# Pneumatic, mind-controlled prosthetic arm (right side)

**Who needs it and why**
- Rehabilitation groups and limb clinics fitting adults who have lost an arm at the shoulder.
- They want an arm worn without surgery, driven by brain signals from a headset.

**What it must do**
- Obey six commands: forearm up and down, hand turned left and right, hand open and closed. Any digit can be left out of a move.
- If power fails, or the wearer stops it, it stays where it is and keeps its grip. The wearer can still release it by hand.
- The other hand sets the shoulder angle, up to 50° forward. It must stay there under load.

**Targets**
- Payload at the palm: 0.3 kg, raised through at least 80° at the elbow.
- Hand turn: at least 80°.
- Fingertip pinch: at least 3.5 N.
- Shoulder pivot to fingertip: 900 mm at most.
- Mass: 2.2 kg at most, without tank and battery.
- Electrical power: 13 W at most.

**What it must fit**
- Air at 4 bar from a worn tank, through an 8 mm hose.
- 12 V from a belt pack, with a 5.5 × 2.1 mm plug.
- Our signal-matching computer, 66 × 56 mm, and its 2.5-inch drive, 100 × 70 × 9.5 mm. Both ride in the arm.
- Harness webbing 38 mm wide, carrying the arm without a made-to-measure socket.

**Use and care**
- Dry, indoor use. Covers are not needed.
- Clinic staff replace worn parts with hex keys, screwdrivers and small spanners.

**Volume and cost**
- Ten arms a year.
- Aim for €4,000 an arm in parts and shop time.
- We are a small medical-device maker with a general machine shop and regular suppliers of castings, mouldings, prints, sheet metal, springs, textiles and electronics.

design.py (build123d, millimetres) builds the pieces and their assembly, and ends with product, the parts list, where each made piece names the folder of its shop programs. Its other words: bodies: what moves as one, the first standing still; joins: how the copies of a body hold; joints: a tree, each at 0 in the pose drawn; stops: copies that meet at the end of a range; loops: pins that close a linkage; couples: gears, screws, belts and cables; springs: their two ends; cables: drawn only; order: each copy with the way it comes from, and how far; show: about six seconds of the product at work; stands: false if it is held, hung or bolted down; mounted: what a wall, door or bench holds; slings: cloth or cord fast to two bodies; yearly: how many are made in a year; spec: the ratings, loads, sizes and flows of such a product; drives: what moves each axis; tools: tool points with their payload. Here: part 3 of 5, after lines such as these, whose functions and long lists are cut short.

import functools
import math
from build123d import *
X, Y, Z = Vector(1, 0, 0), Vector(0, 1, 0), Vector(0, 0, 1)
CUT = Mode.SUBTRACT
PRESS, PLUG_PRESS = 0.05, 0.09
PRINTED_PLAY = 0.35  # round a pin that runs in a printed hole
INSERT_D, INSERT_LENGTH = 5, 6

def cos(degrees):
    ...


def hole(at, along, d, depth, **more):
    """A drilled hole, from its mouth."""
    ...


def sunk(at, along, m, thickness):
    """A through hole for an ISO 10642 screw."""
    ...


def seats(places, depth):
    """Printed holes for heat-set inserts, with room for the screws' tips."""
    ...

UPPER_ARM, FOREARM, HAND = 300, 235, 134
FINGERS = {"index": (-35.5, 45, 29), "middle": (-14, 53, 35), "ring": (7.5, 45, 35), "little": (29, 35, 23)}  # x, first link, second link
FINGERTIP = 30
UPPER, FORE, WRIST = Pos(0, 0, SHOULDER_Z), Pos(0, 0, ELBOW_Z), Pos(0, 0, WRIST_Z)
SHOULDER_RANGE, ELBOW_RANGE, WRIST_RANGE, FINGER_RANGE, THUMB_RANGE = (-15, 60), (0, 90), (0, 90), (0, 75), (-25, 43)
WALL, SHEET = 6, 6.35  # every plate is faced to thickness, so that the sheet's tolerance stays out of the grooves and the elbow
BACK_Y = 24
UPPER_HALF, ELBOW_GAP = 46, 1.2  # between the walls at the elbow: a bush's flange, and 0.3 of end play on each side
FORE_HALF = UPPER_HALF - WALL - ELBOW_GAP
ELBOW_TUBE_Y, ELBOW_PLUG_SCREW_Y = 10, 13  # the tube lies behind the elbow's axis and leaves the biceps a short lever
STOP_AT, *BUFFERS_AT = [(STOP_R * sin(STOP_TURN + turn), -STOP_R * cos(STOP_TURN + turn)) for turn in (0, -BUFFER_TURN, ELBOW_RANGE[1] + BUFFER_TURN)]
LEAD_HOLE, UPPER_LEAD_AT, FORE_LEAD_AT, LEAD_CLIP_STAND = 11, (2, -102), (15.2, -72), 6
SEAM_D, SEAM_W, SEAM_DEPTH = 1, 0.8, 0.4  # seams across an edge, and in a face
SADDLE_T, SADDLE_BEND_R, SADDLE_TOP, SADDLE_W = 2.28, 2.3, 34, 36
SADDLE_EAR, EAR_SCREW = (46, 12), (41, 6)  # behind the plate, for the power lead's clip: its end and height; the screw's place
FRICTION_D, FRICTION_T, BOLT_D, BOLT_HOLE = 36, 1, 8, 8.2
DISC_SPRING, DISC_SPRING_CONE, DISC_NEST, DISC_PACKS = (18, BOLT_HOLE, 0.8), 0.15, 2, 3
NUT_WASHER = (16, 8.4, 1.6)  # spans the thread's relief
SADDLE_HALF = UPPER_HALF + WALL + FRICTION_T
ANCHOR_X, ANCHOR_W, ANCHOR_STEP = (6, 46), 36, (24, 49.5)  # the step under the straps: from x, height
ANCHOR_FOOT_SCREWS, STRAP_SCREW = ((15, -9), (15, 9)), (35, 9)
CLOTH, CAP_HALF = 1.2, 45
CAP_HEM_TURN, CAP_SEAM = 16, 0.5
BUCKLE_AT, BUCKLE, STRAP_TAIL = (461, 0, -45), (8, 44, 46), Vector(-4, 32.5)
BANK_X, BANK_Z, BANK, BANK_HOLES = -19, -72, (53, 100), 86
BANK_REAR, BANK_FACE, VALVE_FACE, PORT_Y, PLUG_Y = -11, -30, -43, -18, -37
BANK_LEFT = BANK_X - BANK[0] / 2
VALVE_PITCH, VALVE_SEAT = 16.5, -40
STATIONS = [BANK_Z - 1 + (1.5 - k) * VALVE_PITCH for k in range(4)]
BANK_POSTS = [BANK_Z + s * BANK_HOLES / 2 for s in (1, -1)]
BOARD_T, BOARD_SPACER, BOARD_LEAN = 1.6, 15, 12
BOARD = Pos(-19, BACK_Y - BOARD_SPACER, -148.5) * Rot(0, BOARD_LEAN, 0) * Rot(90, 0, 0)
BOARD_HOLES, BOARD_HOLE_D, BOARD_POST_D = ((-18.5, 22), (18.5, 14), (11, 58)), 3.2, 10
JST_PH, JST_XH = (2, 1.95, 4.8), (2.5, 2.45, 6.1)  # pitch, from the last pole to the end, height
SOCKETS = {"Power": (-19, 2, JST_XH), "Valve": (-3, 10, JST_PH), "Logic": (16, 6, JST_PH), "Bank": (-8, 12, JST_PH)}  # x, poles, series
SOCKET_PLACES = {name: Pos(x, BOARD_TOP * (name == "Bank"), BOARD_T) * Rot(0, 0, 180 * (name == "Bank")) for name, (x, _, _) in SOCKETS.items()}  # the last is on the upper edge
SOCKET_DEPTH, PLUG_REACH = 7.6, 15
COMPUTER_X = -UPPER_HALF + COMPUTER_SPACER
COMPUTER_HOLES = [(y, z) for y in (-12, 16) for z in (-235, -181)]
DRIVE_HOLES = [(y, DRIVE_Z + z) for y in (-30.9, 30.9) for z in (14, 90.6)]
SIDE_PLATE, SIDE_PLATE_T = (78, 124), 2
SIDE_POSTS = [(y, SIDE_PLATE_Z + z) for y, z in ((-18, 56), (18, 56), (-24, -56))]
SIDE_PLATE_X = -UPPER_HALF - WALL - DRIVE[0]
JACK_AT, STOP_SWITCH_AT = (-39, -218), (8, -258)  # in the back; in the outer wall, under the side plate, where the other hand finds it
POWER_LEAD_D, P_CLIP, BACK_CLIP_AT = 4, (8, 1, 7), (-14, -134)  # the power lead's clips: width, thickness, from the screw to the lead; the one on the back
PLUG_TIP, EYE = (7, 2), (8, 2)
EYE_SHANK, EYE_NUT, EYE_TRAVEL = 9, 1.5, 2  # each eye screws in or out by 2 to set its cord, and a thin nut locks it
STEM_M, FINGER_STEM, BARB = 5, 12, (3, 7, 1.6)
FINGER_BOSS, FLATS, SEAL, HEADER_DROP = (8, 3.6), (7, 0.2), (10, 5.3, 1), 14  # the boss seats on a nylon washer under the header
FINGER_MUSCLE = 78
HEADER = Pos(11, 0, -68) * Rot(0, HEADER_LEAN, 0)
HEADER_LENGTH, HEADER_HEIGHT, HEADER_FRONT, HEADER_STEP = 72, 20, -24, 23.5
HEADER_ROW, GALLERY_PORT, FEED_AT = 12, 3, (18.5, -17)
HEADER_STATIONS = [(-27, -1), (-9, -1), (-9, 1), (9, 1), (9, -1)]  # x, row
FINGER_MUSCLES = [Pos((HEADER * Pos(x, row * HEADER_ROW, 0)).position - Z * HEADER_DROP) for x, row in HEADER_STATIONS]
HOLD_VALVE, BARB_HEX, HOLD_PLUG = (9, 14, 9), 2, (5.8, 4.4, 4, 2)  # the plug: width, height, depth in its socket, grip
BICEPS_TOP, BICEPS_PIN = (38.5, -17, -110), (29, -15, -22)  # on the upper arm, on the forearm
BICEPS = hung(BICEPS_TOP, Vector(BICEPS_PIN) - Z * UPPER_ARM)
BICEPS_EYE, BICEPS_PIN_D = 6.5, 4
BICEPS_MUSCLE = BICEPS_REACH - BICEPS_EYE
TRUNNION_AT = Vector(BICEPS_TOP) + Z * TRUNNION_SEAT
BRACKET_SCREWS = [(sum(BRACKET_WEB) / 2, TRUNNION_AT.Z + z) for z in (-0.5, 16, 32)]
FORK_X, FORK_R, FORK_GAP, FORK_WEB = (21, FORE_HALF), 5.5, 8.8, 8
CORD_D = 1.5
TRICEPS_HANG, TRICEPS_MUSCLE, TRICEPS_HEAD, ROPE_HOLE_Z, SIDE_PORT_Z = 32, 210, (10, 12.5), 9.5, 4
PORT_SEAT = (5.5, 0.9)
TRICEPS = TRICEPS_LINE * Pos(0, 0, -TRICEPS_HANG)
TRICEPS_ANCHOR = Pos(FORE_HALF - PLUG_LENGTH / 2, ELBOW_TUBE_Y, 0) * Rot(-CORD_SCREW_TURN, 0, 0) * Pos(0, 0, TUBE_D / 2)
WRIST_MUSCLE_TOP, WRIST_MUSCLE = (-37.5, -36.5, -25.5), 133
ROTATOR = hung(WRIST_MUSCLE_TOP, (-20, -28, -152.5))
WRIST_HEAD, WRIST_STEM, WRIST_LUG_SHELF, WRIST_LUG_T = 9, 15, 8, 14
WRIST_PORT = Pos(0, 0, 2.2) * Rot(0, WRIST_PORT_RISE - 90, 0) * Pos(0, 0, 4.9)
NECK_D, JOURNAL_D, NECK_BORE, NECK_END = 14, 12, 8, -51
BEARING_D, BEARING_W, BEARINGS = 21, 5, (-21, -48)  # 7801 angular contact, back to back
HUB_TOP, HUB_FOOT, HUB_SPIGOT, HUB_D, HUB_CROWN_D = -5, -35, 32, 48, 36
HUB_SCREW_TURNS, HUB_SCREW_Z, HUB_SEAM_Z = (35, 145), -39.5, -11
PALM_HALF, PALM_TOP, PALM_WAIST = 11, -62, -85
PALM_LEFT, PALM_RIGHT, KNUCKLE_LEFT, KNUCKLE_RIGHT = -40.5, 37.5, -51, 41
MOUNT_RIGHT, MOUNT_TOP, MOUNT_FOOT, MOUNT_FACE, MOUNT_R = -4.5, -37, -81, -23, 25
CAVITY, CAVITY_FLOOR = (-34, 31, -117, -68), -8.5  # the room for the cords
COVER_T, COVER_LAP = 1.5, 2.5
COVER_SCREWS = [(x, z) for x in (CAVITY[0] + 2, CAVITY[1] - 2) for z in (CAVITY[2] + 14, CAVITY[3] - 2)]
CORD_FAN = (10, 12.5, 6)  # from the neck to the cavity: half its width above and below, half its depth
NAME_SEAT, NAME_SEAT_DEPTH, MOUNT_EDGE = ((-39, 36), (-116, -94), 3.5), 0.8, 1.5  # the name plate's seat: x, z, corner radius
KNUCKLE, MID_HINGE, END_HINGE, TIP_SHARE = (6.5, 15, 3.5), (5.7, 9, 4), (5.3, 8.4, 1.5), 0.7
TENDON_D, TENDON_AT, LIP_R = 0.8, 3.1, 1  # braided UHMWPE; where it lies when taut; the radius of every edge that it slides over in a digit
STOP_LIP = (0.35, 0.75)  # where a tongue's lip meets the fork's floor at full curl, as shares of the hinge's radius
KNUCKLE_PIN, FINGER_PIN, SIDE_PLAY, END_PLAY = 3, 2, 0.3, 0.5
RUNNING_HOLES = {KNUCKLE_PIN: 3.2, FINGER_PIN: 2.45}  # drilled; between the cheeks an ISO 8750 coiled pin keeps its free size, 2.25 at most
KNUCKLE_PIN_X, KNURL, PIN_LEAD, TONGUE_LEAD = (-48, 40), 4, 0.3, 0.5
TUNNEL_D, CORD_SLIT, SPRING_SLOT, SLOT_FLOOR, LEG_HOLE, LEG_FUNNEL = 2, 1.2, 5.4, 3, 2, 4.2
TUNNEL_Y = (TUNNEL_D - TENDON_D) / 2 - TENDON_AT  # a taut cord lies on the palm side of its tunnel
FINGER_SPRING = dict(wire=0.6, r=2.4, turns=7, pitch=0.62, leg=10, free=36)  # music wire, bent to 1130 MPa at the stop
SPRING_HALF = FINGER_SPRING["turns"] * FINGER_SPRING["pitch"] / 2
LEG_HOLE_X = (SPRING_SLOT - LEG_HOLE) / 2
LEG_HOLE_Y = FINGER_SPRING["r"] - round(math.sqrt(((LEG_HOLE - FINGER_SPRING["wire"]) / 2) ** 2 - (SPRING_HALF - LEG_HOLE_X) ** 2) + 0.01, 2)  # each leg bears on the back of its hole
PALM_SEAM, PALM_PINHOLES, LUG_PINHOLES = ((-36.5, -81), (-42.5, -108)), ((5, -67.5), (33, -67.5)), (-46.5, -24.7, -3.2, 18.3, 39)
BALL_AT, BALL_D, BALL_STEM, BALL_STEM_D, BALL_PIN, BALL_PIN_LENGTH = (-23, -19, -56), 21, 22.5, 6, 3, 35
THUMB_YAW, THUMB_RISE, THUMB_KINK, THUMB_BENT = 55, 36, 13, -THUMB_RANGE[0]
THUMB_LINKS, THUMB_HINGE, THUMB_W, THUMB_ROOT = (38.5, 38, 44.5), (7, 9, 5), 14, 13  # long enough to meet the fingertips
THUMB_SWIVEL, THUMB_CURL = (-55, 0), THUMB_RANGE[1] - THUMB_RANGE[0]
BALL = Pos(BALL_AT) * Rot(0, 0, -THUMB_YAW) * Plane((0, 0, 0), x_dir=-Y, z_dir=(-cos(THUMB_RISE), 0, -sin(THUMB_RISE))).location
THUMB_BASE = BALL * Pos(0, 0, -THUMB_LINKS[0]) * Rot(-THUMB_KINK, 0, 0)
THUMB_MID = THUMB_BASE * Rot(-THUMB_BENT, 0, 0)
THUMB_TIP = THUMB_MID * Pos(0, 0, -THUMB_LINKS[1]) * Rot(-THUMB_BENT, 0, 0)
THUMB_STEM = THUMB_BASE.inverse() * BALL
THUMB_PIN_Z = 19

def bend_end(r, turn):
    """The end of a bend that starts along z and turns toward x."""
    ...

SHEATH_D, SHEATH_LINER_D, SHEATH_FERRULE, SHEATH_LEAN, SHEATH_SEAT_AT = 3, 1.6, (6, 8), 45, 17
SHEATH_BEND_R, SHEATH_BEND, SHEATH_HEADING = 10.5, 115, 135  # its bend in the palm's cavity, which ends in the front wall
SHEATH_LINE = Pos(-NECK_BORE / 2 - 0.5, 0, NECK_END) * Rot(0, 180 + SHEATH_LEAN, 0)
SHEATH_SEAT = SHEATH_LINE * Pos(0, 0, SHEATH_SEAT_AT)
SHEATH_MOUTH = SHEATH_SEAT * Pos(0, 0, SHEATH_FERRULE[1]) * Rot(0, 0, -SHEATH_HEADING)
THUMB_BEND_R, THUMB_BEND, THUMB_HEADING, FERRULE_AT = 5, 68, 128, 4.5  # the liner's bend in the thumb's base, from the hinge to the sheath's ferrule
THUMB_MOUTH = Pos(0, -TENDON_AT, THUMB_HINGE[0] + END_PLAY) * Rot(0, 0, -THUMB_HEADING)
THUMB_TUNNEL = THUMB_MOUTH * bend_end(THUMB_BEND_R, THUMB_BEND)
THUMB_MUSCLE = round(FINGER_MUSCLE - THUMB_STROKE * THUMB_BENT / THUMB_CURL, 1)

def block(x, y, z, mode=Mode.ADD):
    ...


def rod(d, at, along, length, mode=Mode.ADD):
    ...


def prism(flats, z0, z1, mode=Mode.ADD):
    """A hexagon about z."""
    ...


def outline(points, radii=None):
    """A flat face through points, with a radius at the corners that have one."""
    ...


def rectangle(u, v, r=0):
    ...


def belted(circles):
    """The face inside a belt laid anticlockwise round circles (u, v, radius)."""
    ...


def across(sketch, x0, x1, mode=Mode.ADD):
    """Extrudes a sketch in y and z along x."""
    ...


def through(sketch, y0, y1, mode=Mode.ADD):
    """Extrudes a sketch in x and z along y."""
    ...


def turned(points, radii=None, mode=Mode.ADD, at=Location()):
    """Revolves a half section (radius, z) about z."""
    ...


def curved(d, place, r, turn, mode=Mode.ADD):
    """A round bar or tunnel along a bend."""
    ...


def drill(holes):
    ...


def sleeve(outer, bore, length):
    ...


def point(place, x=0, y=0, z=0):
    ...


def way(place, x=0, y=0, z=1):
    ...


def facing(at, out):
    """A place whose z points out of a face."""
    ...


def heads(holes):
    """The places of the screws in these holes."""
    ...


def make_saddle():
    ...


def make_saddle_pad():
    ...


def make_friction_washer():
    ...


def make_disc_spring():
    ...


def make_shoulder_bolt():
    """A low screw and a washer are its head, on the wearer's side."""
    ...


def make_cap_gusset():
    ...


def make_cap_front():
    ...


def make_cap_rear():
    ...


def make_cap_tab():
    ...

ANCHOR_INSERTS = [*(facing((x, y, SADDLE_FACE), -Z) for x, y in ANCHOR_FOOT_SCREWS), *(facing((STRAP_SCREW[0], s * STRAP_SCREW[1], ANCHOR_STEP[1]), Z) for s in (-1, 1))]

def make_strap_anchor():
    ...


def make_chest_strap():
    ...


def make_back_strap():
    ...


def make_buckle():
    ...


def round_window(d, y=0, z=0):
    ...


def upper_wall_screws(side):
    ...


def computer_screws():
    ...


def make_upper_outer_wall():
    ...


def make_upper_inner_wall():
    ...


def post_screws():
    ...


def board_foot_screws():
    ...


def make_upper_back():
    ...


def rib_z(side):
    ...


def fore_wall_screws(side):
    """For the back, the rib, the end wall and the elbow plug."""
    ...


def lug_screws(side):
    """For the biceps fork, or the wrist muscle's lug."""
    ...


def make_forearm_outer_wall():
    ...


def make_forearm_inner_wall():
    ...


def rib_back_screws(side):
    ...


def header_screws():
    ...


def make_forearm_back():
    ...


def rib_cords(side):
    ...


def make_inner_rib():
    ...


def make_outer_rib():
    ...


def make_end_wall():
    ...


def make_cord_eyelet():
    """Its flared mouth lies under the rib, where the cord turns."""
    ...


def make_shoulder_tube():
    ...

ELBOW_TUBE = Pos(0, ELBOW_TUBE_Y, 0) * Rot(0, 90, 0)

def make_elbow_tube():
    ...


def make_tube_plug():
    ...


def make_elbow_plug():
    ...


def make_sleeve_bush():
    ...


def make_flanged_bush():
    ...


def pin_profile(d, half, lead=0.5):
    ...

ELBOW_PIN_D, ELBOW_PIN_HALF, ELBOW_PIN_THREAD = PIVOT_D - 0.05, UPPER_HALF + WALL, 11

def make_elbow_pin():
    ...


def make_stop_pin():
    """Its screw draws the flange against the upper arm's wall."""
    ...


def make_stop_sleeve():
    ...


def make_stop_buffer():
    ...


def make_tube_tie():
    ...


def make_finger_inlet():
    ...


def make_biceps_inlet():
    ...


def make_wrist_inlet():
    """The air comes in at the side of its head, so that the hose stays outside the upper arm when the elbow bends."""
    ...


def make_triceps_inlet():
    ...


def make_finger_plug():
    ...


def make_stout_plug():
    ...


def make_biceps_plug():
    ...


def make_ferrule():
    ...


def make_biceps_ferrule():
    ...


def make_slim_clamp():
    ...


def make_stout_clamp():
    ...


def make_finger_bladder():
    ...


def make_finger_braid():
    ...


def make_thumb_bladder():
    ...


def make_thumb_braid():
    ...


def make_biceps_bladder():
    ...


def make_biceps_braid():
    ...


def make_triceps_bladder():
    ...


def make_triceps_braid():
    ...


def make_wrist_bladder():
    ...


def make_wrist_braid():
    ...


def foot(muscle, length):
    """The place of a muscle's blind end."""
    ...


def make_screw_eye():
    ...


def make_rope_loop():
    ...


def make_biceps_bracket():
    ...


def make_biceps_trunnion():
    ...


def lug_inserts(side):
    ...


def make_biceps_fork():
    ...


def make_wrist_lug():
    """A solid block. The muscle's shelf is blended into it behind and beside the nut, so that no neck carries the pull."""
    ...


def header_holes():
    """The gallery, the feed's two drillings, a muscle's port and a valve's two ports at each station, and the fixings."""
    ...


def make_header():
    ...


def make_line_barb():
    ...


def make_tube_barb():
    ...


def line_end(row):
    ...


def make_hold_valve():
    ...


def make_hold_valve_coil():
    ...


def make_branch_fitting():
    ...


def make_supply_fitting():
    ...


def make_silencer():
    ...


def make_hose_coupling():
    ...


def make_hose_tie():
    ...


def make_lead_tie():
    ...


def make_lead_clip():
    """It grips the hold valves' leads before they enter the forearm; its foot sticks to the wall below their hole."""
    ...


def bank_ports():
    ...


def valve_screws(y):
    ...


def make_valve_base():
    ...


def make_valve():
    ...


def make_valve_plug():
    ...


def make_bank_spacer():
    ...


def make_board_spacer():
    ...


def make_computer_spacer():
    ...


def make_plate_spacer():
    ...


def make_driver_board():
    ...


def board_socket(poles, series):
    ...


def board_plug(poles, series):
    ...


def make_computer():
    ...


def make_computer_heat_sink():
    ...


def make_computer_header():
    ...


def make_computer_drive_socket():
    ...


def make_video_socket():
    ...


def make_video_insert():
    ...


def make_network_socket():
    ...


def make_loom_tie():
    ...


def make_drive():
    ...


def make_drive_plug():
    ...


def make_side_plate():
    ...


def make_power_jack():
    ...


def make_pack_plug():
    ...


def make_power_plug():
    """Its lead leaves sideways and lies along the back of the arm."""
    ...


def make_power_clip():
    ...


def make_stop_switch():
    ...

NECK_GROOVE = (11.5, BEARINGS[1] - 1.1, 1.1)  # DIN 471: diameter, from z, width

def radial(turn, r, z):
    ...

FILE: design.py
def make_bearing_outer():
    with BuildPart() as ring:
        r = BEARING_D / 2
        turned([(7.6, 0.3), (8.9, 0.3), (8.9, 0), (r, 0), (r, BEARING_W), (8.9, BEARING_W), (8.9, BEARING_W - 0.3), (7.6, BEARING_W - 0.3)])
    return ring.part


def make_circlip():
    with BuildPart() as clip:
        rod(15, (0, 0, 0), Z, 1)
        for s in (-1, 1):
            rod(3.2, (7, s * 2.6, 0), Z, 1)
            rod(1.5, (7.3, s * 2.6, 0), Z, 1, CUT)
        Hole(NECK_GROOVE[0] / 2)
        block((0, 10), (-0.8, 0.8), (0, 1), CUT)
    return clip.part


# ---- Hand. A link's origin is its hinge; it hangs along -z, with its palm side toward -y.
def root_holes(hinge, pin=FINGER_PIN):
    """In a tongue: for the spring's lower leg, and loose on the pin, with a lead-in on the side that the pin comes from."""
    d, side = RUNNING_HOLES[pin], -1 if pin == KNUCKLE_PIN else 1
    return [hole((-LEG_HOLE_X, LEG_HOLE_Y, -SLOT_FLOOR), -Z, LEG_HOLE, FINGER_SPRING["leg"] + 0.5 - SLOT_FLOOR), hole((side * hinge[1] / 2, 0, 0), X * -side, d, hinge[1] + 0.2, countersink=d + 0.6)]


def leg_funnel(z, hinge, x=0):
    """In a fork. The link is offered up leaning back, with the spring slack, and the funnel leads the upper leg in."""
    floor = hinge[0] + END_PLAY
    return hole((x + LEG_HOLE_X, LEG_HOLE_Y, z + floor), Z, LEG_HOLE, FINGER_SPRING["leg"] + 0.5 - floor, countersink=LEG_FUNNEL)


def pin_hole(at, width):
    """Across a fork, tight on a coiled pin."""
    return hole(Vector(at) + X * width / 2, -X, FINGER_PIN - PRESS, width + 1.5, countersink=FINGER_PIN + 0.5)


def tunnel(mouth, toward):
    """A cord's tunnel, from its rounded mouth in a fork's floor."""
    r, flare, length = TUNNEL_D / 2, TUNNEL_D / 2 + LIP_R + 0.1, (Vector(toward) - Vector(mouth)).length
    turned([(0, -2), (flare, -2), (flare, 0), (r, 0), (r, length), (0, length)], [0, 0, 0, LIP_R], CUT, facing(mouth, Vector(toward) - Vector(mouth)))


def tongue(hinge, curl):
    """The round end of a link, with a heel that stops it when straight, a lip that stops it at the curl, a pocket for the spring, and a slit for the cord over a rounded bridge."""
    r, w, bridge = hinge
    top, half = r + END_PLAY - 0.1, w / 2
    with BuildPart() as end:
        rod(2 * r - 0.1, (-half, 0, 0), X, w)
        block((-half, half), (0.05 - r, r - 0.05), (-r - 1.5, 0))
        block((-half, half), (r / 2, r - 0.05), (0, top))
        with Locations(Rot(curl, 0, 0)):
            block((-half, half), [-r * share for share in STOP_LIP], (0, top))
        for s in (-1, 1):
            through(outline([(s * half, top - 2.5), (s * (half - TONGUE_LEAD), top), (s * half, top)]), -2 * r, 2 * r, CUT)
    add(end.part)
    block((-SPRING_SLOT / 2, SPRING_SLOT / 2), (-SLOT_FLOOR, SLOT_FLOOR), (-SLOT_FLOOR, top), CUT)
    block((-SPRING_SLOT / 2, SPRING_SLOT / 2), (-r - 1, 0), (FINGER_SPRING["r"], top), CUT)
    crest, wall_ = LIP_R - bridge, TUNNEL_Y - TUNNEL_D / 2 - 0.05
    across(outline([(wall_, crest), (wall_, -bridge - 0.2), (0, -bridge - 0.2), (0, top), (-2 * r, top), (-2 * r, crest)], [LIP_R]), -CORD_SLIT / 2, CORD_SLIT / 2, CUT)


def fork(z, hinge, x=0):
    r, w = hinge[:2]
    block((x - w / 2 - SIDE_PLAY, x + w / 2 + SIDE_PLAY), (-20, 20), (z - r - 1, z + r + END_PLAY), CUT)


def shaft(top, end, radii, widths, belly, edge, tip=False):
    """The body of a link, swelling between its ends; it ends round about z = end."""
    (r0, r1), (w0, w1) = radii, widths
    neck = end + r1 + END_PLAY
    with BuildSketch() as side:
        with BuildLine():
            for s in (-1, 1):
                if tip:
                    ThreePointArc((s * r0, top), (s * ((r0 + r1) / 2 + belly), (top + end) / 2), (s * r1, end))
                else:
                    ThreePointArc((s * r0, top), (s * ((r0 + r1) / 2 + belly), (top + neck) / 2), (s * r1, neck))
                    Line((s * r1, neck), (s * r1, end))
            ThreePointArc((-r1, end), (0, end - r1), (r1, end))
            Line((-r0, top), (r0, top))
        make_face()
        fillet(side.vertices().group_by(Axis.Y)[0 if tip else 1], 8)
    with BuildPart() as body:
        across(side.sketch, -w0, w0)
        through(outline([(-w0 / 2, top), (w0 / 2, top), (w1 / 2, end - r1 - 0.5), (-w1 / 2, end - r1 - 0.5)]), -20, 20, Mode.INTERSECT)
        fillet([e for e in body.edges() if abs(e.center().X) > w1 / 4 and e.center().Z < top - 0.1], edge)
    return body.part


def link_holes(length, root, end, widths, pin=FINGER_PIN):
    return [*root_holes(root, pin), leg_funnel(-length, end), pin_hole((0, 0, -length), widths[1] + 0.2)]

def link(length, root, end, widths, pin=FINGER_PIN, vent=3.5, belly=0.7, edge=1.4, curl=FINGER_RANGE[1]):
    with BuildPart() as part:
        add(shaft(-root[0] - END_PLAY, -length, (root[0], end[0]), widths, belly, edge))
        tongue(root, curl)
        fork(-length, end)
        tunnel((0, TUNNEL_Y, end[0] + END_PLAY - length), (0, TUNNEL_Y, 0))
        rod(2, (vent, -3, -root[0] - 3.5), -Y, 8, CUT)
        drill(link_holes(length, root, end, widths, pin))
    return part.part


FIRST_WIDTHS, SECOND_WIDTHS, TIP_WIDTHS = (15.2, 14), (13.4, 12), (12, 11)
FIRST_SIZES = {finger: (first, KNUCKLE, MID_HINGE, FIRST_WIDTHS, KNUCKLE_PIN) for finger, (_, first, _) in FINGERS.items()}
SECOND_SIZES = {finger: (second, MID_HINGE, END_HINGE, SECOND_WIDTHS) for finger, (_, _, second) in FINGERS.items()}
THUMB_LINK_SIZES = (THUMB_LINKS[1], THUMB_HINGE, THUMB_HINGE, (THUMB_W + 0.4, THUMB_W))


def first_link(finger):
    return link(*FIRST_SIZES[finger], vent=3.8)


def second_link(finger):
    return link(*SECOND_SIZES[finger], vent=3.2, belly=0.4)


def make_first_link():
    return first_link("index")


def make_long_first_link():
    return first_link("middle")


def make_short_first_link():
    return first_link("little")


def make_second_link():
    return second_link("index")


def make_long_second_link():
    return second_link("middle")


def make_short_second_link():
    return second_link("little")


def cord_knot(z):
    """The cord's tunnel ends in a pocket that opens on the back of the link."""
    rod(TUNNEL_D, (0, TUNNEL_Y, 0), -Z, -z, CUT)
    rod(4, (0, TUNNEL_Y - 1.1, z), Y, 16, CUT)


def make_fingertip():
    r = END_HINGE[0]
    with BuildPart() as tip:
        add(shaft(-r - END_PLAY, 4.5 - FINGERTIP, (r, 4.5), TIP_WIDTHS, 0.8, 2.8, tip=True))
        tongue(END_HINGE, TIP_SHARE * FINGER_RANGE[1])
        cord_knot(-16)
        rod(2, (0, -TENDON_AT, -r - 2.5), -Y, 8, CUT)
        drill(root_holes(END_HINGE))
    return tip.part


def spring_tips(bent):
    """The ends of a hinge spring's legs, in the link that it opens."""
    r, leg = FINGER_SPRING["r"], FINGER_SPRING["leg"]
    return point(Rot(bent, 0, 0), SPRING_HALF + FINGER_SPRING["pitch"] * bent / 360, r, leg), Vector(-SPRING_HALF, r, -leg)


def hinge_spring(bent):
    wire, r, leg = (FINGER_SPRING[k] for k in ("wire", "r", "leg"))
    upper, lower = spring_tips(bent)
    with BuildPart() as spring:
        across(round_window(2 * r + wire + 0.04), lower.X - wire / 2 - 0.02, upper.X + wire / 2 + 0.02)
        across(round_window(2 * r - wire - 0.04), -r - 1, r + 1, CUT)
        rod(wire, lower, Z, leg)
        rod(wire, upper, way(Rot(bent, 0, 0), z=-1), leg)
    return spring.part


def make_finger_spring():
    return hinge_spring(0)


def make_thumb_spring():
    return hinge_spring(THUMB_BENT)


def thumb_base_holes():
    return [leg_funnel(0, THUMB_HINGE), pin_hole((0, 0, 0), THUMB_W), pin_hole(point(THUMB_STEM, z=-THUMB_PIN_Z), 16.5)]


def make_thumb_base():
    r = THUMB_HINGE[0]
    rows = [(THUMB_STEM * Pos(0, 0, -THUMB_ROOT), 11, 11, 5.2), (THUMB_STEM * Pos(0, 0, -THUMB_ROOT - 2), 14.5, 15, 6.8), (THUMB_STEM * Pos(0, 0, -THUMB_ROOT - 7), 16.5, 18, 7.5),
            (Pos(0, 0, r + 1), 15.6, 16.6, 5.5), (Pos(0, 0, r - 2), THUMB_W + 0.4, 2 * r + 0.4, 3)]
    with BuildPart() as base:
        loft([at * rectangle((-w / 2, w / 2), (-t / 2, t / 2), edge) for at, w, t, edge in rows])
        across(outline([(-r + 1, r), (r - 1, r), (r - 0.5, 0), (0.5 - r, 0)]), -THUMB_W / 2, THUMB_W / 2)
        rod(2 * r - 0.4, (-THUMB_W / 2, 0, 0), X, THUMB_W)
        fork(0, THUMB_HINGE)
        # The sheath ends in a boss here, so that swivelling neither draws nor slackens the cord.
        rod(8.6, point(THUMB_TUNNEL, z=FERRULE_AT - 2), way(THUMB_TUNNEL), 4.5)
        rod(SHEATH_FERRULE[0] + PRINTED_PLAY, point(THUMB_TUNNEL, z=FERRULE_AT), way(THUMB_TUNNEL), SHEATH_FERRULE[1], CUT)
        rod(TUNNEL_D, point(THUMB_TUNNEL), way(THUMB_TUNNEL), FERRULE_AT, CUT)
        curved(TUNNEL_D, THUMB_MOUTH, THUMB_BEND_R, THUMB_BEND, CUT)
        tunnel(point(THUMB_MOUTH), point(THUMB_MOUTH, z=LIP_R + 0.1))
        rod(BALL_STEM_D + PRINTED_PLAY, point(THUMB_STEM, z=1 - THUMB_ROOT), way(THUMB_STEM, z=-1), BALL_STEM - THUMB_ROOT + 1.5, CUT)
        drill(thumb_base_holes())
    return base.part


def make_thumb_link():
    return link(*THUMB_LINK_SIZES, belly=0.6, edge=1.8, curl=THUMB_CURL)


def make_thumb_tip():
    r, length = THUMB_HINGE[0], THUMB_LINKS[2]
    rows = [(r + END_PLAY, 14.5, 15.5, 4), (16, 16.5, 19, 7), (length - 18, 16.5, 19, 7.5), (length - 8.5, 14, 15.5, 6.5), (length - 2.5, 10, 10.5, 4.7), (length, 4.5, 4.5, 2.1)]
    with BuildPart() as tip:
        loft([Pos(0, 0, -z) * rectangle((-w / 2, w / 2), (-t / 2, t / 2), edge) for z, w, t, edge in rows])
        tongue(THUMB_HINGE, THUMB_CURL)
        cord_knot(-17)
        drill(root_holes(THUMB_HINGE))
    return tip.part


def ball_holes():
    up = way(BALL.inverse())
    return [hole(up * (BALL_D / 2), -up, BALL_PIN - 0.1, BALL_D + 1, ream=BALL_PIN + 0.1), hole((-BALL_STEM_D / 2, 0, -THUMB_PIN_Z), X, FINGER_PIN, BALL_STEM_D + 1)]


def make_thumb_ball():
    with BuildPart() as ball:
        Sphere(BALL_D / 2)
        turned([(0, 0), (BALL_STEM_D / 2, 0), (BALL_STEM_D / 2, 0.5 - BALL_STEM), (BALL_STEM_D / 2 - 0.5, -BALL_STEM), (0, -BALL_STEM)])
        drill(ball_holes())
    return ball.part


def cover_plan(play=0):
    left, right, low, top = CAVITY
    return rectangle((left - COVER_LAP + play, right + COVER_LAP - play), (low - COVER_LAP + play, top + COVER_LAP - play), 5 - play)


def hub_screws():
    return [sunk(*radial(turn, HUB_D / 2 - 2.3, HUB_SCREW_Z), 3, (HUB_D - HUB_SPIGOT) / 2) for turn in HUB_SCREW_TURNS]


BALL_INSERT = facing((PALM_LEFT, *BALL_AT[1:]), -X)


def palm_holes():
    """For the springs' legs, and tight on the ball's pin."""
    return [*(leg_funnel(-HAND, KNUCKLE, x) for x, _, _ in FINGERS.values()), hole((*BALL_AT[:2], MOUNT_TOP), -Z, BALL_PIN - PRESS, BALL_PIN_LENGTH, countersink=BALL_PIN + 0.5)]


def thumb_mount():
    with BuildPart() as mount:
        through(outline([(PALM_LEFT, MOUNT_TOP), (PALM_LEFT, MOUNT_FOOT), (MOUNT_RIGHT, MOUNT_FOOT + 2), (MOUNT_RIGHT, BALL_AT[2] + 4), (BALL_AT[0] + 6, MOUNT_TOP)], [0, 0, MOUNT_R - 3]), MOUNT_FACE, 0)
        fillet([e for e in mount.edges().group_by(Axis.Y)[0] if e.center().X > PALM_LEFT + 1 and e.center().Z < BALL_AT[2] + 4], MOUNT_EDGE)
    return mount.part


def finger_cord(x):
    """Where a finger's cord leaves the neck, and where it leaves the palm."""
    end = Vector(x, TUNNEL_Y, KNUCKLE[0] + END_PLAY + 0.5 - HAND)
    return Vector(x, TUNNEL_Y).normalized() * (NECK_BORE - TENDON_D) / 2 + Z * NECK_END, end


def make_palm():
    r, (left, right, low, top), (bx, by, bz) = KNUCKLE[0], CAVITY, BALL_AT
    end, floor = -HAND - r - 0.5, -HAND + r + END_PLAY
    with BuildPart() as palm:
        through(outline([(PALM_LEFT, MOUNT_TOP), (PALM_LEFT, PALM_WAIST), (KNUCKLE_LEFT, end), (KNUCKLE_RIGHT, end), (PALM_RIGHT, PALM_TOP), (-12, PALM_TOP), (-12, MOUNT_TOP)], [0, 60, 0, 0, 2]), -PALM_HALF, PALM_HALF)
        fillet([e for e in palm.edges() if abs(e.center().Y) > PALM_HALF - 0.1 and e.center().X > PALM_RIGHT and end + 1 < e.center().Z < PALM_TOP - 3], 1.5)
        with BuildSketch() as side:
            add(outline([(-PALM_HALF - 1, 0), (-PALM_HALF - 1, floor + 10), (-r, floor - 1), (-r, -HAND), (r, -HAND), (r, floor - 1), (PALM_HALF + 1, floor + 8), (PALM_HALF + 1, 0)]))
            add(round_window(2 * r, 0, -HAND))
        across(side.sketch, -60, 60, Mode.INTERSECT)
        # The collar flows from the round hub into the flat of the hand.
        collar = [(HUB_FOOT, HUB_D / 2, HUB_D / 2), (-43, 26, 22.5), (-52, 31.5, 17), (PALM_TOP - 0.5, PALM_RIGHT - 1, PALM_HALF - 0.3)]
        add(Solid.make_loft([Wire([Edge.make_ellipse(a + 0.01, b, Plane.XY.offset(z))]) for z, a, b in collar]))
        # The thumb's mount, with the ball's pocket and a scoop for the thumb's root.
        add(thumb_mount())
        rod(BALL_D + 0.4, (bx, -40, bz), Y, 40 + by + 4, CUT)
        with Locations(BALL_AT):
            Sphere(BALL_D / 2 + 0.15, mode=CUT)
        rod(BALL_D + 3.5, (bx, -40, bz), Y, 40 + MOUNT_FACE + 1, CUT)
        turned([(0, -5), (4.5, -5), (6.6, -THUMB_ROOT + 1), (9.5, -THUMB_ROOT - 4), (10, -30), (0, -30)], mode=CUT, at=BALL)
        # The socket for the hub, and the room for the cords.
        turned([(0, HUB_FOOT), (HUB_SPIGOT / 2 + 0.9, HUB_FOOT), (HUB_SPIGOT / 2 + 0.15, HUB_FOOT - 0.8), (HUB_SPIGOT / 2 + 0.15, BEARINGS[1] - 0.5), (10, BEARINGS[1] - 0.5), (10, NECK_END - 1.5), (0, NECK_END - 1.5)], mode=CUT)
        above, below, deep = CORD_FAN
        through(outline([(-above, NECK_END), (above, NECK_END), (below, top), (-below, top)]), -deep, deep, CUT)
        through(rectangle((left, right), (low, top), 3), CAVITY_FLOOR, PALM_HALF, CUT)
        for x, z in COVER_SCREWS:
            rod(6.4, (x, CAVITY_FLOOR, z), Y, PALM_HALF - COVER_T - CAVITY_FLOOR)
            rod(1.7, (x, PALM_HALF, z), -Y, 9, CUT)
        through(cover_plan(), PALM_HALF - COVER_T, PALM_HALF + 1, CUT)
        # Each finger has a slot, a scallop above it, and a tunnel that aims its cord at the neck.
        for x, _, _ in FINGERS.values():
            fork(-HAND, KNUCKLE, x)
            start, mouth = finger_cord(x)
            tunnel(mouth, mouth + (start - mouth).normalized() * 13)
            rod(17, (x, -r - 8.2, floor - 1), (0, -0.35, 1), 12, CUT)
        rod(KNUCKLE_PIN - PRESS, (KNUCKLE_LEFT, 0, -HAND), X, FINGERS["index"][0] - KNUCKLE_LEFT, CUT)
        rod(KNUCKLE_PIN + PRINTED_PLAY, (FINGERS["index"][0], 0, -HAND), X, KNUCKLE_RIGHT - FINGERS["index"][0], CUT)
        # The thumb's cord, the seat of its sheath's ferrule, and the sheath's way out through the front.
        rod(TUNNEL_D, point(SHEATH_LINE), way(SHEATH_LINE), SHEATH_SEAT_AT, CUT)
        rod(SHEATH_FERRULE[0] + PRINTED_PLAY, point(SHEATH_SEAT), way(SHEATH_SEAT), 2.5 * SHEATH_FERRULE[1], CUT)
        curved(SHEATH_D + 0.6, SHEATH_MOUTH * bend_end(SHEATH_BEND_R, SHEATH_BEND / 2), SHEATH_BEND_R, SHEATH_BEND / 2 + 30, CUT)
        through(rectangle(*NAME_SEAT), -PALM_HALF, NAME_SEAT_DEPTH - PALM_HALF, CUT)
        for x, z in ((-26, -89), (-15.5, -87), (-8.5, -82)):
            rod(2.4, (x, -PALM_HALF, z), Y, 3, CUT)
        for x, z in PALM_PINHOLES:
            rod(1.2, (x, -PALM_HALF - 1, z), Y, 2, CUT)
        for x in LUG_PINHOLES:
            rod(1.2, (x, -r, -HAND - 3.5), Y, 2.5, CUT)
        through(belted([(*at, SEAM_W / 2) for at in PALM_SEAM]), -PALM_HALF, SEAM_DEPTH - PALM_HALF, CUT)
        rod(4.4, (PALM_LEFT + 8, MOUNT_FACE, MOUNT_FOOT + 7), Y, 1.5, CUT)
        for h in hub_screws():
            rod(h["countersink"] + 0.2, h["at"], -h["along"], 8, CUT)
        drill(hub_screws() + seats([BALL_INSERT], 8) + palm_holes())
    return palm.part


def make_palm_cover():
    with BuildPart() as cover:
        through(cover_plan(0.25), PALM_HALF - COVER_T, PALM_HALF)
        for x, z in COVER_SCREWS:
            rod(2.5, (x, PALM_HALF, z), -Y, COVER_T, CUT)
    return cover.part


def knurled_pin(d, length):
    """Its lower end is knurled, and holds in the palm."""
    with BuildPart() as pin:
        turned([(0, length / 2), *pin_profile(d, length / 2, PIN_LEAD), (0, -length / 2)])
    return pin.part


def make_knuckle_pin():
    return knurled_pin(KNUCKLE_PIN, KNUCKLE_PIN_X[1] - KNUCKLE_PIN_X[0])


def make_ball_pin():
    return knurled_pin(BALL_PIN, BALL_PIN_LENGTH)


def make_sheath_ferrule():
    (d, length), bore = SHEATH_FERRULE, SHEATH_LINER_D / 2 + 0.05
    with BuildPart() as ferrule:
        turned([(bore, 0), (d / 2, 0), (d / 2, length), (SHEATH_D / 2 + 0.1, length), (SHEATH_D / 2 + 0.1, 1), (bore, 1)])
    return ferrule.part


# ---- Standard parts
def shank(m, length):
    lead = min(0.12 * m, 0.6)
    return [(m / 2, lead - length), (m / 2 - lead, -length), (0, -length)]


@functools.cache
def screw(kind, m, length):
    with BuildPart() as part:
        if kind == "ISO10642":
            turned([(0, 0), (1.12 * m, 0), (m / 2, -0.62 * m), *shank(m, length)])
            prism({3: 2, 4: 2.5}[m], -0.44 * m, 0, CUT)
        elif kind == "ISO4762":
            r = {3: 2.75, 4: 3.5}[m]
            turned([(0, m), (0.9 * r, m), (r, 0.9 * m), (r, 0), (m / 2, 0), *shank(m, length)])
            prism({3: 2.5, 4: 3}[m], 0.45 * m, m, CUT)
        elif kind == "ISO7380":
            r, h = {4: 3.8, 5: 4.75}[m], 0.55 * m
            turned([(0, h), (0.41 * r, h), (0.72 * r, 0.76 * h), (0.91 * r, 0.4 * h), (r, 0.15 * h), (r, 0), (m / 2, 0), *shank(m, length)])
            prism({4: 2.5, 5: 3}[m], 0.4 * h, h, CUT)
        elif kind == "ISO4026":
            turned([(0, 0), (m / 2, 0), *shank(m, length)])
            prism(m / 2, -0.39 * length, 0, CUT)
        else:
            r, h = {2: (2, 1.6), 2.2: (2.1, 1.83), 3: (2.8, 2.4), 4: (4, 3.1)}[m]
            end = shank(m, length) if kind == "ISO7045" else [(m / 2, 0.8 * m - length), (0.2, -length), (0, -length)]
            turned([(0, h), (0.6 * r, h), (0.88 * r, 0.76 * h), (r, 0.45 * h), (r, 0), (m / 2, 0), *end])
            for a, b in ((0.5 * r, 0.12 * r), (0.12 * r, 0.5 * r)):
                block((-a, a), (-b, b), (0.42 * h, h), CUT)
    return part.part


@functools.cache
def coiled_pin(d, length):
    """ISO 8750, as fitted."""
    with BuildPart() as pin:
        turned([(d / 3, length), *((r, z + length / 2) for r, z in pin_profile(d, length / 2, d / 10)), (d / 3, 0)])
    return pin.part


@functools.cache
def dowel(d, length):
    """ISO 2338 and ISO 8734."""
    with BuildPart() as pin:
        turned([(0, length), *((r, z + length / 2) for r, z in pin_profile(d, length / 2, d / 10)), (0, 0)])
    return pin.part


def make_insert():
    with BuildPart() as insert:
        rod(INSERT_D, (0, 0, 0), -Z, INSERT_LENGTH)
        Hole(2)
    return insert.part


def nut(m, flats, height, crown=None):
    with BuildPart() as part:
        prism(flats, 0, height)
        corner, lead = flats / 2 / cos(30), m / 10
        turned([(0, 0), (flats / 2, 0), (corner + 0.01, lead), (corner + 0.01, height - lead), (flats / 2, height), (0, height)], mode=Mode.INTERSECT)
        if crown:
            turned([(0, height), (0.47 * flats, height), (0.47 * flats, crown - 0.9), (0.4 * flats, crown), (0, crown)])
        Hole(m / 2)
    return part.part


# ---- Places
UPRIGHT = Rot(0, 90, 0)  # z along x
CAP = UPPER * Rot(0, CAP_HEM_TURN, 0)
SIDES = (-1, 1)
SHOULDER_BOLT_X = SADDLE_HALF + SADDLE_T
LINE_FEET = {side: [HEADER * Pos(x, row * y, HEADER_HEIGHT / 2) for x, row in HEADER_STATIONS if row == side for y in (HEADER_ROW, GALLERY_PORT)] for side in SIDES}
HOLD_VALVES = [HEADER * Pos(x, row * (HEADER_ROW + GALLERY_PORT) / 2, HEADER_HEIGHT / 2 + BARB_HEX) * line_end(row) * Rot(0, 0, 180 * (row > 0))
               for side in SIDES for x, row in HEADER_STATIONS if row == side]
FEED = HEADER * Pos(*FEED_AT, HEADER_HEIGHT / 2)
TRICEPS_PORT = TRICEPS * Pos(0, PORT_SEAT[1] - TRICEPS_HEAD[0] / 2, SIDE_PORT_Z) * Rot(90, 0, 0)
JACK = Plane((JACK_AT[0], BACK_Y + WALL, JACK_AT[1]), x_dir=(1, 0, 1), z_dir=Y).location
STOP_SWITCH = facing((-UPPER_HALF - WALL, *STOP_SWITCH_AT), -X)
STOP_SOCKET_AT = (17.5, 23)
PLUG_MOUTHS = {name: BOARD * SOCKET_PLACES[name] * Pos(0, -PLUG_REACH, series[2] / 2) for name, (_, _, series) in SOCKETS.items()}
DIGIT_MUSCLES = (THUMB_MUSCLE, *(FINGER_MUSCLE for _ in FINGERS))
FINGER_FEET = [FORE * foot(place, length) for place, length in zip(FINGER_MUSCLES, DIGIT_MUSCLES)]
WRIST_FOOT, TRICEPS_FOOT = FORE * foot(ROTATOR, WRIST_MUSCLE), UPPER * foot(TRICEPS, TRICEPS_MUSCLE)
EYE_NUTS = [place * Pos(0, 0, PLUG_TIP[1]) * Rot(0, 0, turn) for place, turn in zip((*FINGER_FEET, WRIST_FOOT, TRICEPS_FOOT), (20, 70, 70, 10, 10, 0, 0))]
*FINGER_EYES, WRIST_EYE, TRICEPS_EYE = EYES = [place * Pos(0, 0, EYE_NUT + EYE_TRAVEL) for place in EYE_NUTS]
DISC_PACK_H = DISC_NEST * DISC_SPRING[2] + DISC_SPRING_CONE
SPRING_STACK = facing((-SHOULDER_BOLT_X, 0, 0), -X)
DISC_SPRINGS = [SPRING_STACK * Pos(0, 0, pack * DISC_PACK_H + k * DISC_SPRING[2]) * (Pos(0, 0, DISC_SPRING[2] + DISC_SPRING_CONE) * Rot(180, 0, 0) if pack % 2 else Location())
                for pack in range(DISC_PACKS) for k in range(DISC_NEST)]
COIL_AT, COIL_R, COIL_PITCH, COIL_TURNS = Vector(310, 96, 194), 36, 11.5, 13
COUPLINGS = [facing((357, 62, 186), (0.55, 0.4, 0.73)), facing(COIL_AT + Vector(-COIL_R, 0, COIL_PITCH * COIL_TURNS + 52), Z)]
HOSE_TIES = [facing((-99, -38, 664), (0.5, 0.2, 0.84)), facing((-93, -48, 597), (-0.4, 0, 0.9))]
LEAD_TIES = [facing((-88, -2, 484), (0.1, -0.15, 1)), Plane((-4.5, -43.5, 589), x_dir=(-1, -1, 0.7), z_dir=(0.13, 0.5, 0.9)).location, Plane((-35.5, -41, 586), x_dir=(0, -0.8, 0.6), z_dir=(-0.3, 0.6, 0.8)).location]
LEAD_CLIP = FORE * Plane((-FORE_HALF - WALL - LEAD_CLIP_STAND, *FORE_LEAD_AT), x_dir=-Z, z_dir=X).location
PACK_PLUG = facing((140, 105, 390), Z)  # in the belt pack, behind the wearer
POWER_CLIPS = [UPPER * Plane((BACK_CLIP_AT[0], BACK_Y + WALL, BACK_CLIP_AT[1]), x_dir=(1, 0, -1), z_dir=Y).location, UPPER * Plane((SADDLE_HALF, *EAR_SCREW), x_dir=Y, z_dir=-X).location]
UPPER_WALL_SCREWS = [heads(upper_wall_screws(s)) for s in SIDES]
FORE_WALL_SCREWS = [heads(sum(fore_wall_screws(s), [])) for s in SIDES]
HUB_SCREWS = heads(hub_screws())
THUMB_HINGES = [WRIST * THUMB_MID, WRIST * THUMB_TIP]
SHEATH_END = WRIST * THUMB_BASE * THUMB_TUNNEL * Pos(0, 0, FERRULE_AT)

if __name__ == "__main__":
    ferrule, eye, tube_plug, elbow_plug, stout_clamp, stout_plug = make_ferrule(), make_screw_eye(), make_tube_plug(), make_elbow_plug(), make_stout_clamp(), make_stout_plug()
    finger_inlet, finger_plug, finger_bladder, finger_braid = make_finger_inlet(), make_finger_plug(), make_finger_bladder(), make_finger_braid()
    first, long_second, tip, spring = make_first_link(), make_long_second_link(), make_fingertip(), make_finger_spring()
    line_barb, hold_valve, hold_coil, branch_fitting = make_line_barb(), make_hold_valve(), make_hold_valve_coil(), make_branch_fitting()
    valve, valve_plug, insert, eyelet = make_valve(), make_valve_plug(), make_insert(), make_cord_eyelet()
    assembly = Compound(children=[
        UPPER * make_saddle(),  # Saddle-1
        UPPER * Pos(SHOULDER_BOLT_X, 0, 0) * make_saddle_pad(),  # Saddle pad-1
        *[UPPER * facing((s * (UPPER_HALF + WALL), 0, 0), X * s) * make_friction_washer() for s in SIDES],  # Friction washer
        UPPER * facing((SHOULDER_BOLT_X, 0, 0), -X) * make_shoulder_bolt(),  # Shoulder bolt-1
        UPPER * facing((SHOULDER_BOLT_X, 0, 0), X) * sleeve(10, 5.3, 1),  # Shoulder washer-1
        UPPER * facing((SHOULDER_BOLT_X + 1, 0, 0), X) * screw("ISO7380", 5, 8),  # Shoulder screw-1
        *[UPPER * place * make_disc_spring() for place in DISC_SPRINGS],  # Disc spring
        UPPER * SPRING_STACK * Pos(0, 0, DISC_PACKS * DISC_PACK_H) * sleeve(*NUT_WASHER),  # Nut washer-1
        UPPER * SPRING_STACK * Pos(0, 0, DISC_PACKS * DISC_PACK_H + NUT_WASHER[2]) * nut(BOLT_D, 13, 6.8, 9.2),  # Shoulder nut-1
        UPPER * make_strap_anchor(),  # Strap anchor-1
        *[place * insert for place in (*(UPPER * p for p in ANCHOR_INSERTS), *(FORE * p for s in SIDES for p in lug_inserts(s)), WRIST * BALL_INSERT)],  # Insert
        *[UPPER * facing((x, y, SADDLE_TOP), -Z) * screw("ISO7380", 4, 10) for x, y in ANCHOR_FOOT_SCREWS],  # Anchor screw
        UPPER * make_chest_strap(),  # Chest strap-1
        UPPER * make_back_strap(),  # Back strap-1
        *[UPPER * Pos(STRAP_SCREW[0], s * STRAP_SCREW[1], ANCHOR_STEP[1] + CLOTH) * sleeve(9, 4.3, 0.8) for s in SIDES],  # Strap washer
        *[UPPER * Pos(STRAP_SCREW[0], s * STRAP_SCREW[1], ANCHOR_STEP[1] + CLOTH + 0.8) * screw("ISO7380", 4, 12) for s in SIDES],  # Strap screw
        UPPER * Pos(BUCKLE_AT) * make_buckle(),  # Buckle-1
        UPPER * make_cap_gusset(),  # Cap gusset-1
        Pos(0, CAP_SEAM - CAP_HALF, 0) * CAP * make_cap_front(),  # Cap front-1
        Pos(0, CAP_HALF - CAP_SEAM, 0) * CAP * make_cap_rear(),  # Cap rear-1
        *[place * make_hose_coupling() for place in COUPLINGS],  # Hose coupling
        PACK_PLUG * make_pack_plug(),  # Pack plug-1
        UPPER * make_upper_outer_wall(),  # Upper outer wall-1
        UPPER * make_upper_inner_wall(),  # Upper inner wall-1
        UPPER * make_upper_back(),  # Upper back-1
        *[UPPER * place * screw("ISO10642", 3, 12) for place in sum(UPPER_WALL_SCREWS, [])],  # Upper wall screw
        UPPER * UPRIGHT * make_shoulder_tube(),  # Shoulder tube-1
        *[UPPER * facing((s * UPPER_HALF, 0, 0), X * s) * tube_plug for s in SIDES],  # Tube plug
        *[UPPER * facing((s * (UPPER_HALF + WALL), 0, 0), X * -s) * make_sleeve_bush() for s in SIDES],  # Shoulder bush
        *[UPPER * Pos(x, 0, 0) * Rot(turn, 0, 0) * UPRIGHT * make_tube_tie() for x, turn in ((31, 180), (38, 110))],  # Tube tie
        UPPER * make_cap_tab(),  # Cap tab-1
        *[UPPER * facing((BANK_X, BANK_REAR, z), Y) * make_bank_spacer() for z in BANK_POSTS],  # Bank spacer
        *[UPPER * place * screw("ISO10642", 4, 12) for place in heads(post_screws())],  # Bank foot screw
        UPPER * make_valve_base(),  # Valve base-1
        *[UPPER * Pos(BANK_X, 0, z) * valve for z in STATIONS],  # Valve
        *[UPPER * facing((BANK_LEFT - 12, PLUG_Y + 0.5, z), -X) * valve_plug for z in STATIONS],  # Valve plug
        *[UPPER * facing(at, -Y) * screw("ISO7045", 2, 16) for at in valve_screws(VALVE_SEAT)],  # Valve screw
        *[UPPER * facing((BANK_X, BANK_FACE + 4, z), -Y) * screw("ISO4762", 4, 25) for z in BANK_POSTS],  # Bank screw
        UPPER * facing(bank_ports()[0], -X) * make_supply_fitting(),  # Supply fitting-1
        *[place * branch_fitting for place in (*(UPPER * facing(at, -X) for at in bank_ports()[1:-1]), FORE * FEED)],  # Branch fitting
        UPPER * facing(bank_ports()[-1], -X) * make_silencer(),  # Silencer-1
        *[place * make_hose_tie() for place in HOSE_TIES],  # Hose tie
        *[place * make_lead_tie() for place in LEAD_TIES],  # Lead tie
        LEAD_CLIP * make_lead_clip(),  # Lead clip-1
        UPPER * BOARD * make_driver_board(),  # Driver board-1
        *[UPPER * BOARD * Pos(x, y, -BOARD_SPACER) * make_board_spacer() for x, y in BOARD_HOLES],  # Board spacer
        *[UPPER * place * screw("ISO10642", 3, 12) for place in heads(board_foot_screws())],  # Board foot screw
        *[UPPER * BOARD * Pos(x, y, BOARD_T) * screw("ISO7045", 3, 6) for x, y in BOARD_HOLES],  # Board screw
        UPPER * BOARD * SOCKET_PLACES["Power"] * board_socket(*SOCKETS["Power"][1:]),  # Power socket-1
        UPPER * BOARD * SOCKET_PLACES["Valve"] * board_socket(*SOCKETS["Valve"][1:]),  # Valve socket-1
        UPPER * BOARD * SOCKET_PLACES["Logic"] * board_socket(*SOCKETS["Logic"][1:]),  # Logic socket-1
        UPPER * BOARD * SOCKET_PLACES["Bank"] * board_socket(*SOCKETS["Bank"][1:]),  # Bank socket-1
        UPPER * BOARD * Pos(*STOP_SOCKET_AT, BOARD_T) * Rot(-90, 0, 0) * Pos(0, -SOCKET_DEPTH, -JST_PH[2] / 2) * board_socket(2, JST_PH),  # Stop socket-1

        UPPER * BOARD * SOCKET_PLACES["Power"] * board_plug(*SOCKETS["Power"][1:]),  # Power lead plug-1
        UPPER * BOARD * SOCKET_PLACES["Valve"] * board_plug(*SOCKETS["Valve"][1:]),  # Valve loom plug-1
        UPPER * BOARD * SOCKET_PLACES["Logic"] * board_plug(*SOCKETS["Logic"][1:]),  # Logic loom plug-1
        UPPER * BOARD * SOCKET_PLACES["Bank"] * board_plug(*SOCKETS["Bank"][1:]),  # Bank loom plug-1
        UPPER * BOARD * Pos(*STOP_SOCKET_AT, BOARD_T) * Rot(-90, 0, 0) * Pos(0, -SOCKET_DEPTH, -JST_PH[2] / 2) * board_plug(2, JST_PH),  # Stop lead plug-1
        UPPER * JACK * make_power_jack(),  # Power jack-1
        UPPER * JACK * make_power_plug(),  # Power plug-1
        *[place * make_power_clip() for place in POWER_CLIPS],  # Power clip
        *[place * Pos(0, 0, 2 * P_CLIP[1]) * screw("ISO7045", 3, 6) for place in POWER_CLIPS],  # Clip screw
        UPPER * STOP_SWITCH * make_stop_switch(),  # Stop switch-1
        UPPER * make_computer(),  # Computer-1
        UPPER * make_computer_heat_sink(),  # Computer heat sink-1
        UPPER * make_computer_header(),  # Computer header-1
        UPPER * make_computer_drive_socket(),  # Computer drive socket-1
        UPPER * make_video_socket(),  # Video socket-1
        UPPER * make_video_insert(),  # Video insert-1
        UPPER * make_network_socket(),  # Network socket-1
        *[UPPER * facing((-UPPER_HALF, y, z), X) * make_computer_spacer() for y, z in COMPUTER_HOLES],  # Computer spacer
        *[UPPER * place * screw("ISO10642", 3, 12) for place in heads(computer_screws())],  # Computer foot screw
        *[UPPER * facing((COMPUTER_X + BOARD_T, y, z), X) * screw("ISO7045", 3, 6) for y, z in COMPUTER_HOLES],  # Computer screw
        UPPER * make_loom_tie(),  # Loom tie-1
        UPPER * make_drive(),  # Drive-1
        UPPER * make_drive_plug(),  # Drive plug-1
        UPPER * make_side_plate(),  # Side plate-1
        *[UPPER * facing((SIDE_PLATE_X - SIDE_PLATE_T, y, z), -X) * screw("ISO7045", 3, 5) for y, z in DRIVE_HOLES],  # Drive screw
        *[UPPER * facing((SIDE_PLATE_X, y, z), X) * make_plate_spacer() for y, z in SIDE_POSTS],  # Plate spacer
        *[UPPER * facing((SIDE_PLATE_X - SIDE_PLATE_T, y, z), -X) * sleeve(7, 3.2, 0.5) for y, z in SIDE_POSTS],  # Plate washer
        *[UPPER * facing((SIDE_PLATE_X - SIDE_PLATE_T - 0.5, y, z), -X) * screw("ISO7045", 3, 18) for y, z in SIDE_POSTS],  # Plate screw
        UPPER * make_biceps_bracket(),  # Biceps bracket-1
        *[UPPER * facing((UPPER_HALF + WALL, y, z), X) * sleeve(7, 3.2, 0.5) for y, z in BRACKET_SCREWS],  # Bracket washer
        *[UPPER * facing((UPPER_HALF + WALL + 0.5, y, z), X) * screw("ISO7045", 3, 12) for y, z in BRACKET_SCREWS],  # Bracket screw
        UPPER * Pos(TRUNNION_AT) * UPRIGHT * make_biceps_trunnion(),  # Biceps trunnion-1
        UPPER * BICEPS * make_biceps_inlet(),  # Biceps inlet-1
        UPPER * BICEPS * make_biceps_bladder(),  # Biceps bladder-1
        UPPER * BICEPS * make_biceps_braid(),  # Biceps braid-1
        UPPER * BICEPS * Rot(0, 0, 180) * make_slim_clamp(),  # Slim clamp-1
        UPPER * foot(BICEPS, BICEPS_MUSCLE) * make_biceps_plug(),  # Biceps plug-1
        UPPER * foot(BICEPS, BICEPS_MUSCLE) * make_biceps_ferrule(),  # Biceps ferrule-1
        UPPER * Pos(point(TRICEPS, z=ROPE_HOLE_Z).X, 0, 0) * Rot(math.degrees(math.asin(-way(TRICEPS).Y)), 0, 0) * make_rope_loop(),  # Rope loop-1
        UPPER * TRICEPS * make_triceps_inlet(),  # Triceps inlet-1
        *[place * make_tube_barb() for place in (UPPER * TRICEPS_PORT, FORE * ROTATOR * WRIST_PORT)],  # Tube barb
        UPPER * TRICEPS * make_triceps_bladder(),  # Triceps bladder-1
        UPPER * TRICEPS * make_triceps_braid(),  # Triceps braid-1
        FORE * ROTATOR * make_wrist_inlet(),  # Wrist inlet-1
        FORE * ROTATOR * Pos(0, 0, WRIST_HEAD + WRIST_LUG_SHELF) * nut(STEM_M, 8, 4.7, 6.2),  # Inlet nut-1
        FORE * ROTATOR * make_wrist_bladder(),  # Wrist bladder-1
        FORE * ROTATOR * make_wrist_braid(),  # Wrist braid-1
        *[place * stout_clamp for place in (UPPER * TRICEPS * Rot(0, 0, 180), TRICEPS_FOOT * Rot(0, 0, 60), FORE * ROTATOR * Rot(0, 0, -75), WRIST_FOOT * Rot(0, 0, 15))],  # Stout clamp
        *[place * stout_plug for place in (TRICEPS_FOOT, WRIST_FOOT)],  # Stout plug
        *[FORE * place * finger_inlet for place in FINGER_MUSCLES],  # Finger inlet
        *[FORE * place * Pos(0, 0, FINGER_BOSS[1]) * sleeve(*SEAL) for place in FINGER_MUSCLES],  # Sealing washer
        FORE * FINGER_MUSCLES[0] * make_thumb_bladder(),  # Thumb bladder-1
        FORE * FINGER_MUSCLES[0] * make_thumb_braid(),  # Thumb braid-1
        *[FORE * place * finger_bladder for place in FINGER_MUSCLES[1:]],  # Finger bladder
        *[FORE * place * finger_braid for place in FINGER_MUSCLES[1:]],  # Finger braid
        *[place * finger_plug for place in FINGER_FEET],  # Finger plug
        *[place * ferrule for place in (*(FORE * m for m in FINGER_MUSCLES), *FINGER_FEET)],  # Ferrule
        *[place * eye for place in EYES],  # Screw eye
        *[place * nut(3, 5.5, EYE_NUT) for place in EYE_NUTS],  # Eye nut
        FORE * UPRIGHT * make_elbow_pin(),  # Elbow pin-1
        *[FORE * facing((s * ELBOW_PIN_HALF, 0, 0), X * s) * sleeve(10, 5.3, 1) for s in SIDES],  # Elbow washer
        *[FORE * facing((s * (ELBOW_PIN_HALF + 1), 0, 0), X * s) * screw("ISO7380", 5, 10) for s in SIDES],  # Elbow screw
        *[FORE * facing((s * (UPPER_HALF + WALL), *STOP_AT), X * s) * screw("ISO7380", 4, 12) for s in SIDES],  # Stop screw
        *[FORE * facing((s * UPPER_HALF, *STOP_AT), X * -s) * make_stop_pin() for s in SIDES],  # Stop pin
        *[FORE * facing((s * (FORE_HALF + WALL), *STOP_AT), X * -s) * make_stop_sleeve() for s in SIDES],  # Stop sleeve
        *[FORE * facing((s * FORE_HALF, *at), X * s) * make_stop_buffer() for s in SIDES for at in BUFFERS_AT],  # Stop buffer
        FORE * make_forearm_outer_wall(),  # Forearm outer wall-1
        FORE * make_forearm_inner_wall(),  # Forearm inner wall-1
        FORE * make_forearm_back(),  # Forearm back-1
        FORE * make_outer_rib(),  # Outer rib-1
        FORE * make_inner_rib(),  # Inner rib-1
        FORE * make_end_wall(),  # End wall-1
        *[FORE * Pos(x, y, rib_z(s)) * eyelet for s in SIDES for x, y in rib_cords(s)],  # Cord eyelet
        *[FORE * place * screw("ISO10642", 3, 12) for place in sum(FORE_WALL_SCREWS, [])],  # Forearm wall screw
        *[FORE * place * screw("ISO10642", 3, 12) for s in SIDES for place in heads(rib_back_screws(s))],  # Rib screw
        FORE * ELBOW_TUBE * make_elbow_tube(),  # Elbow tube-1
        *[FORE * Pos(s * FORE_HALF, ELBOW_TUBE_Y, 0) * Rot(0, 90 * s, 0) * elbow_plug for s in SIDES],  # Elbow plug
        FORE * TRICEPS_ANCHOR * Pos(0, 0, CORD_D - 0.5) * screw("ISO7045", 3, 8),  # Cord screw-1
        *[FORE * facing((s * (FORE_HALF + WALL), 0, 0), X * s) * make_flanged_bush() for s in SIDES],  # Elbow bush
        FORE * make_biceps_fork(),  # Biceps fork-1
        FORE * facing((FORK_X[0], *BICEPS_PIN[1:]), X) * dowel(BICEPS_PIN_D, 16),  # Biceps pin-1
        FORE * make_wrist_lug(),  # Wrist lug-1
        *[FORE * place * screw("ISO10642", 4, 12) for s in SIDES for place in heads(lug_screws(s))],  # Lug screw
        FORE * HEADER * make_header(),  # Header-1
        *[FORE * place * screw("ISO10642", 4, 16) for place in heads(header_screws())],  # Header screw
        FORE * HEADER * heads(header_holes())[0] * screw("ISO4026", 8, 6),  # Gallery plug-1
        FORE * HEADER * heads(header_holes())[1] * screw("ISO4026", 5, 10),  # Feed plug-1
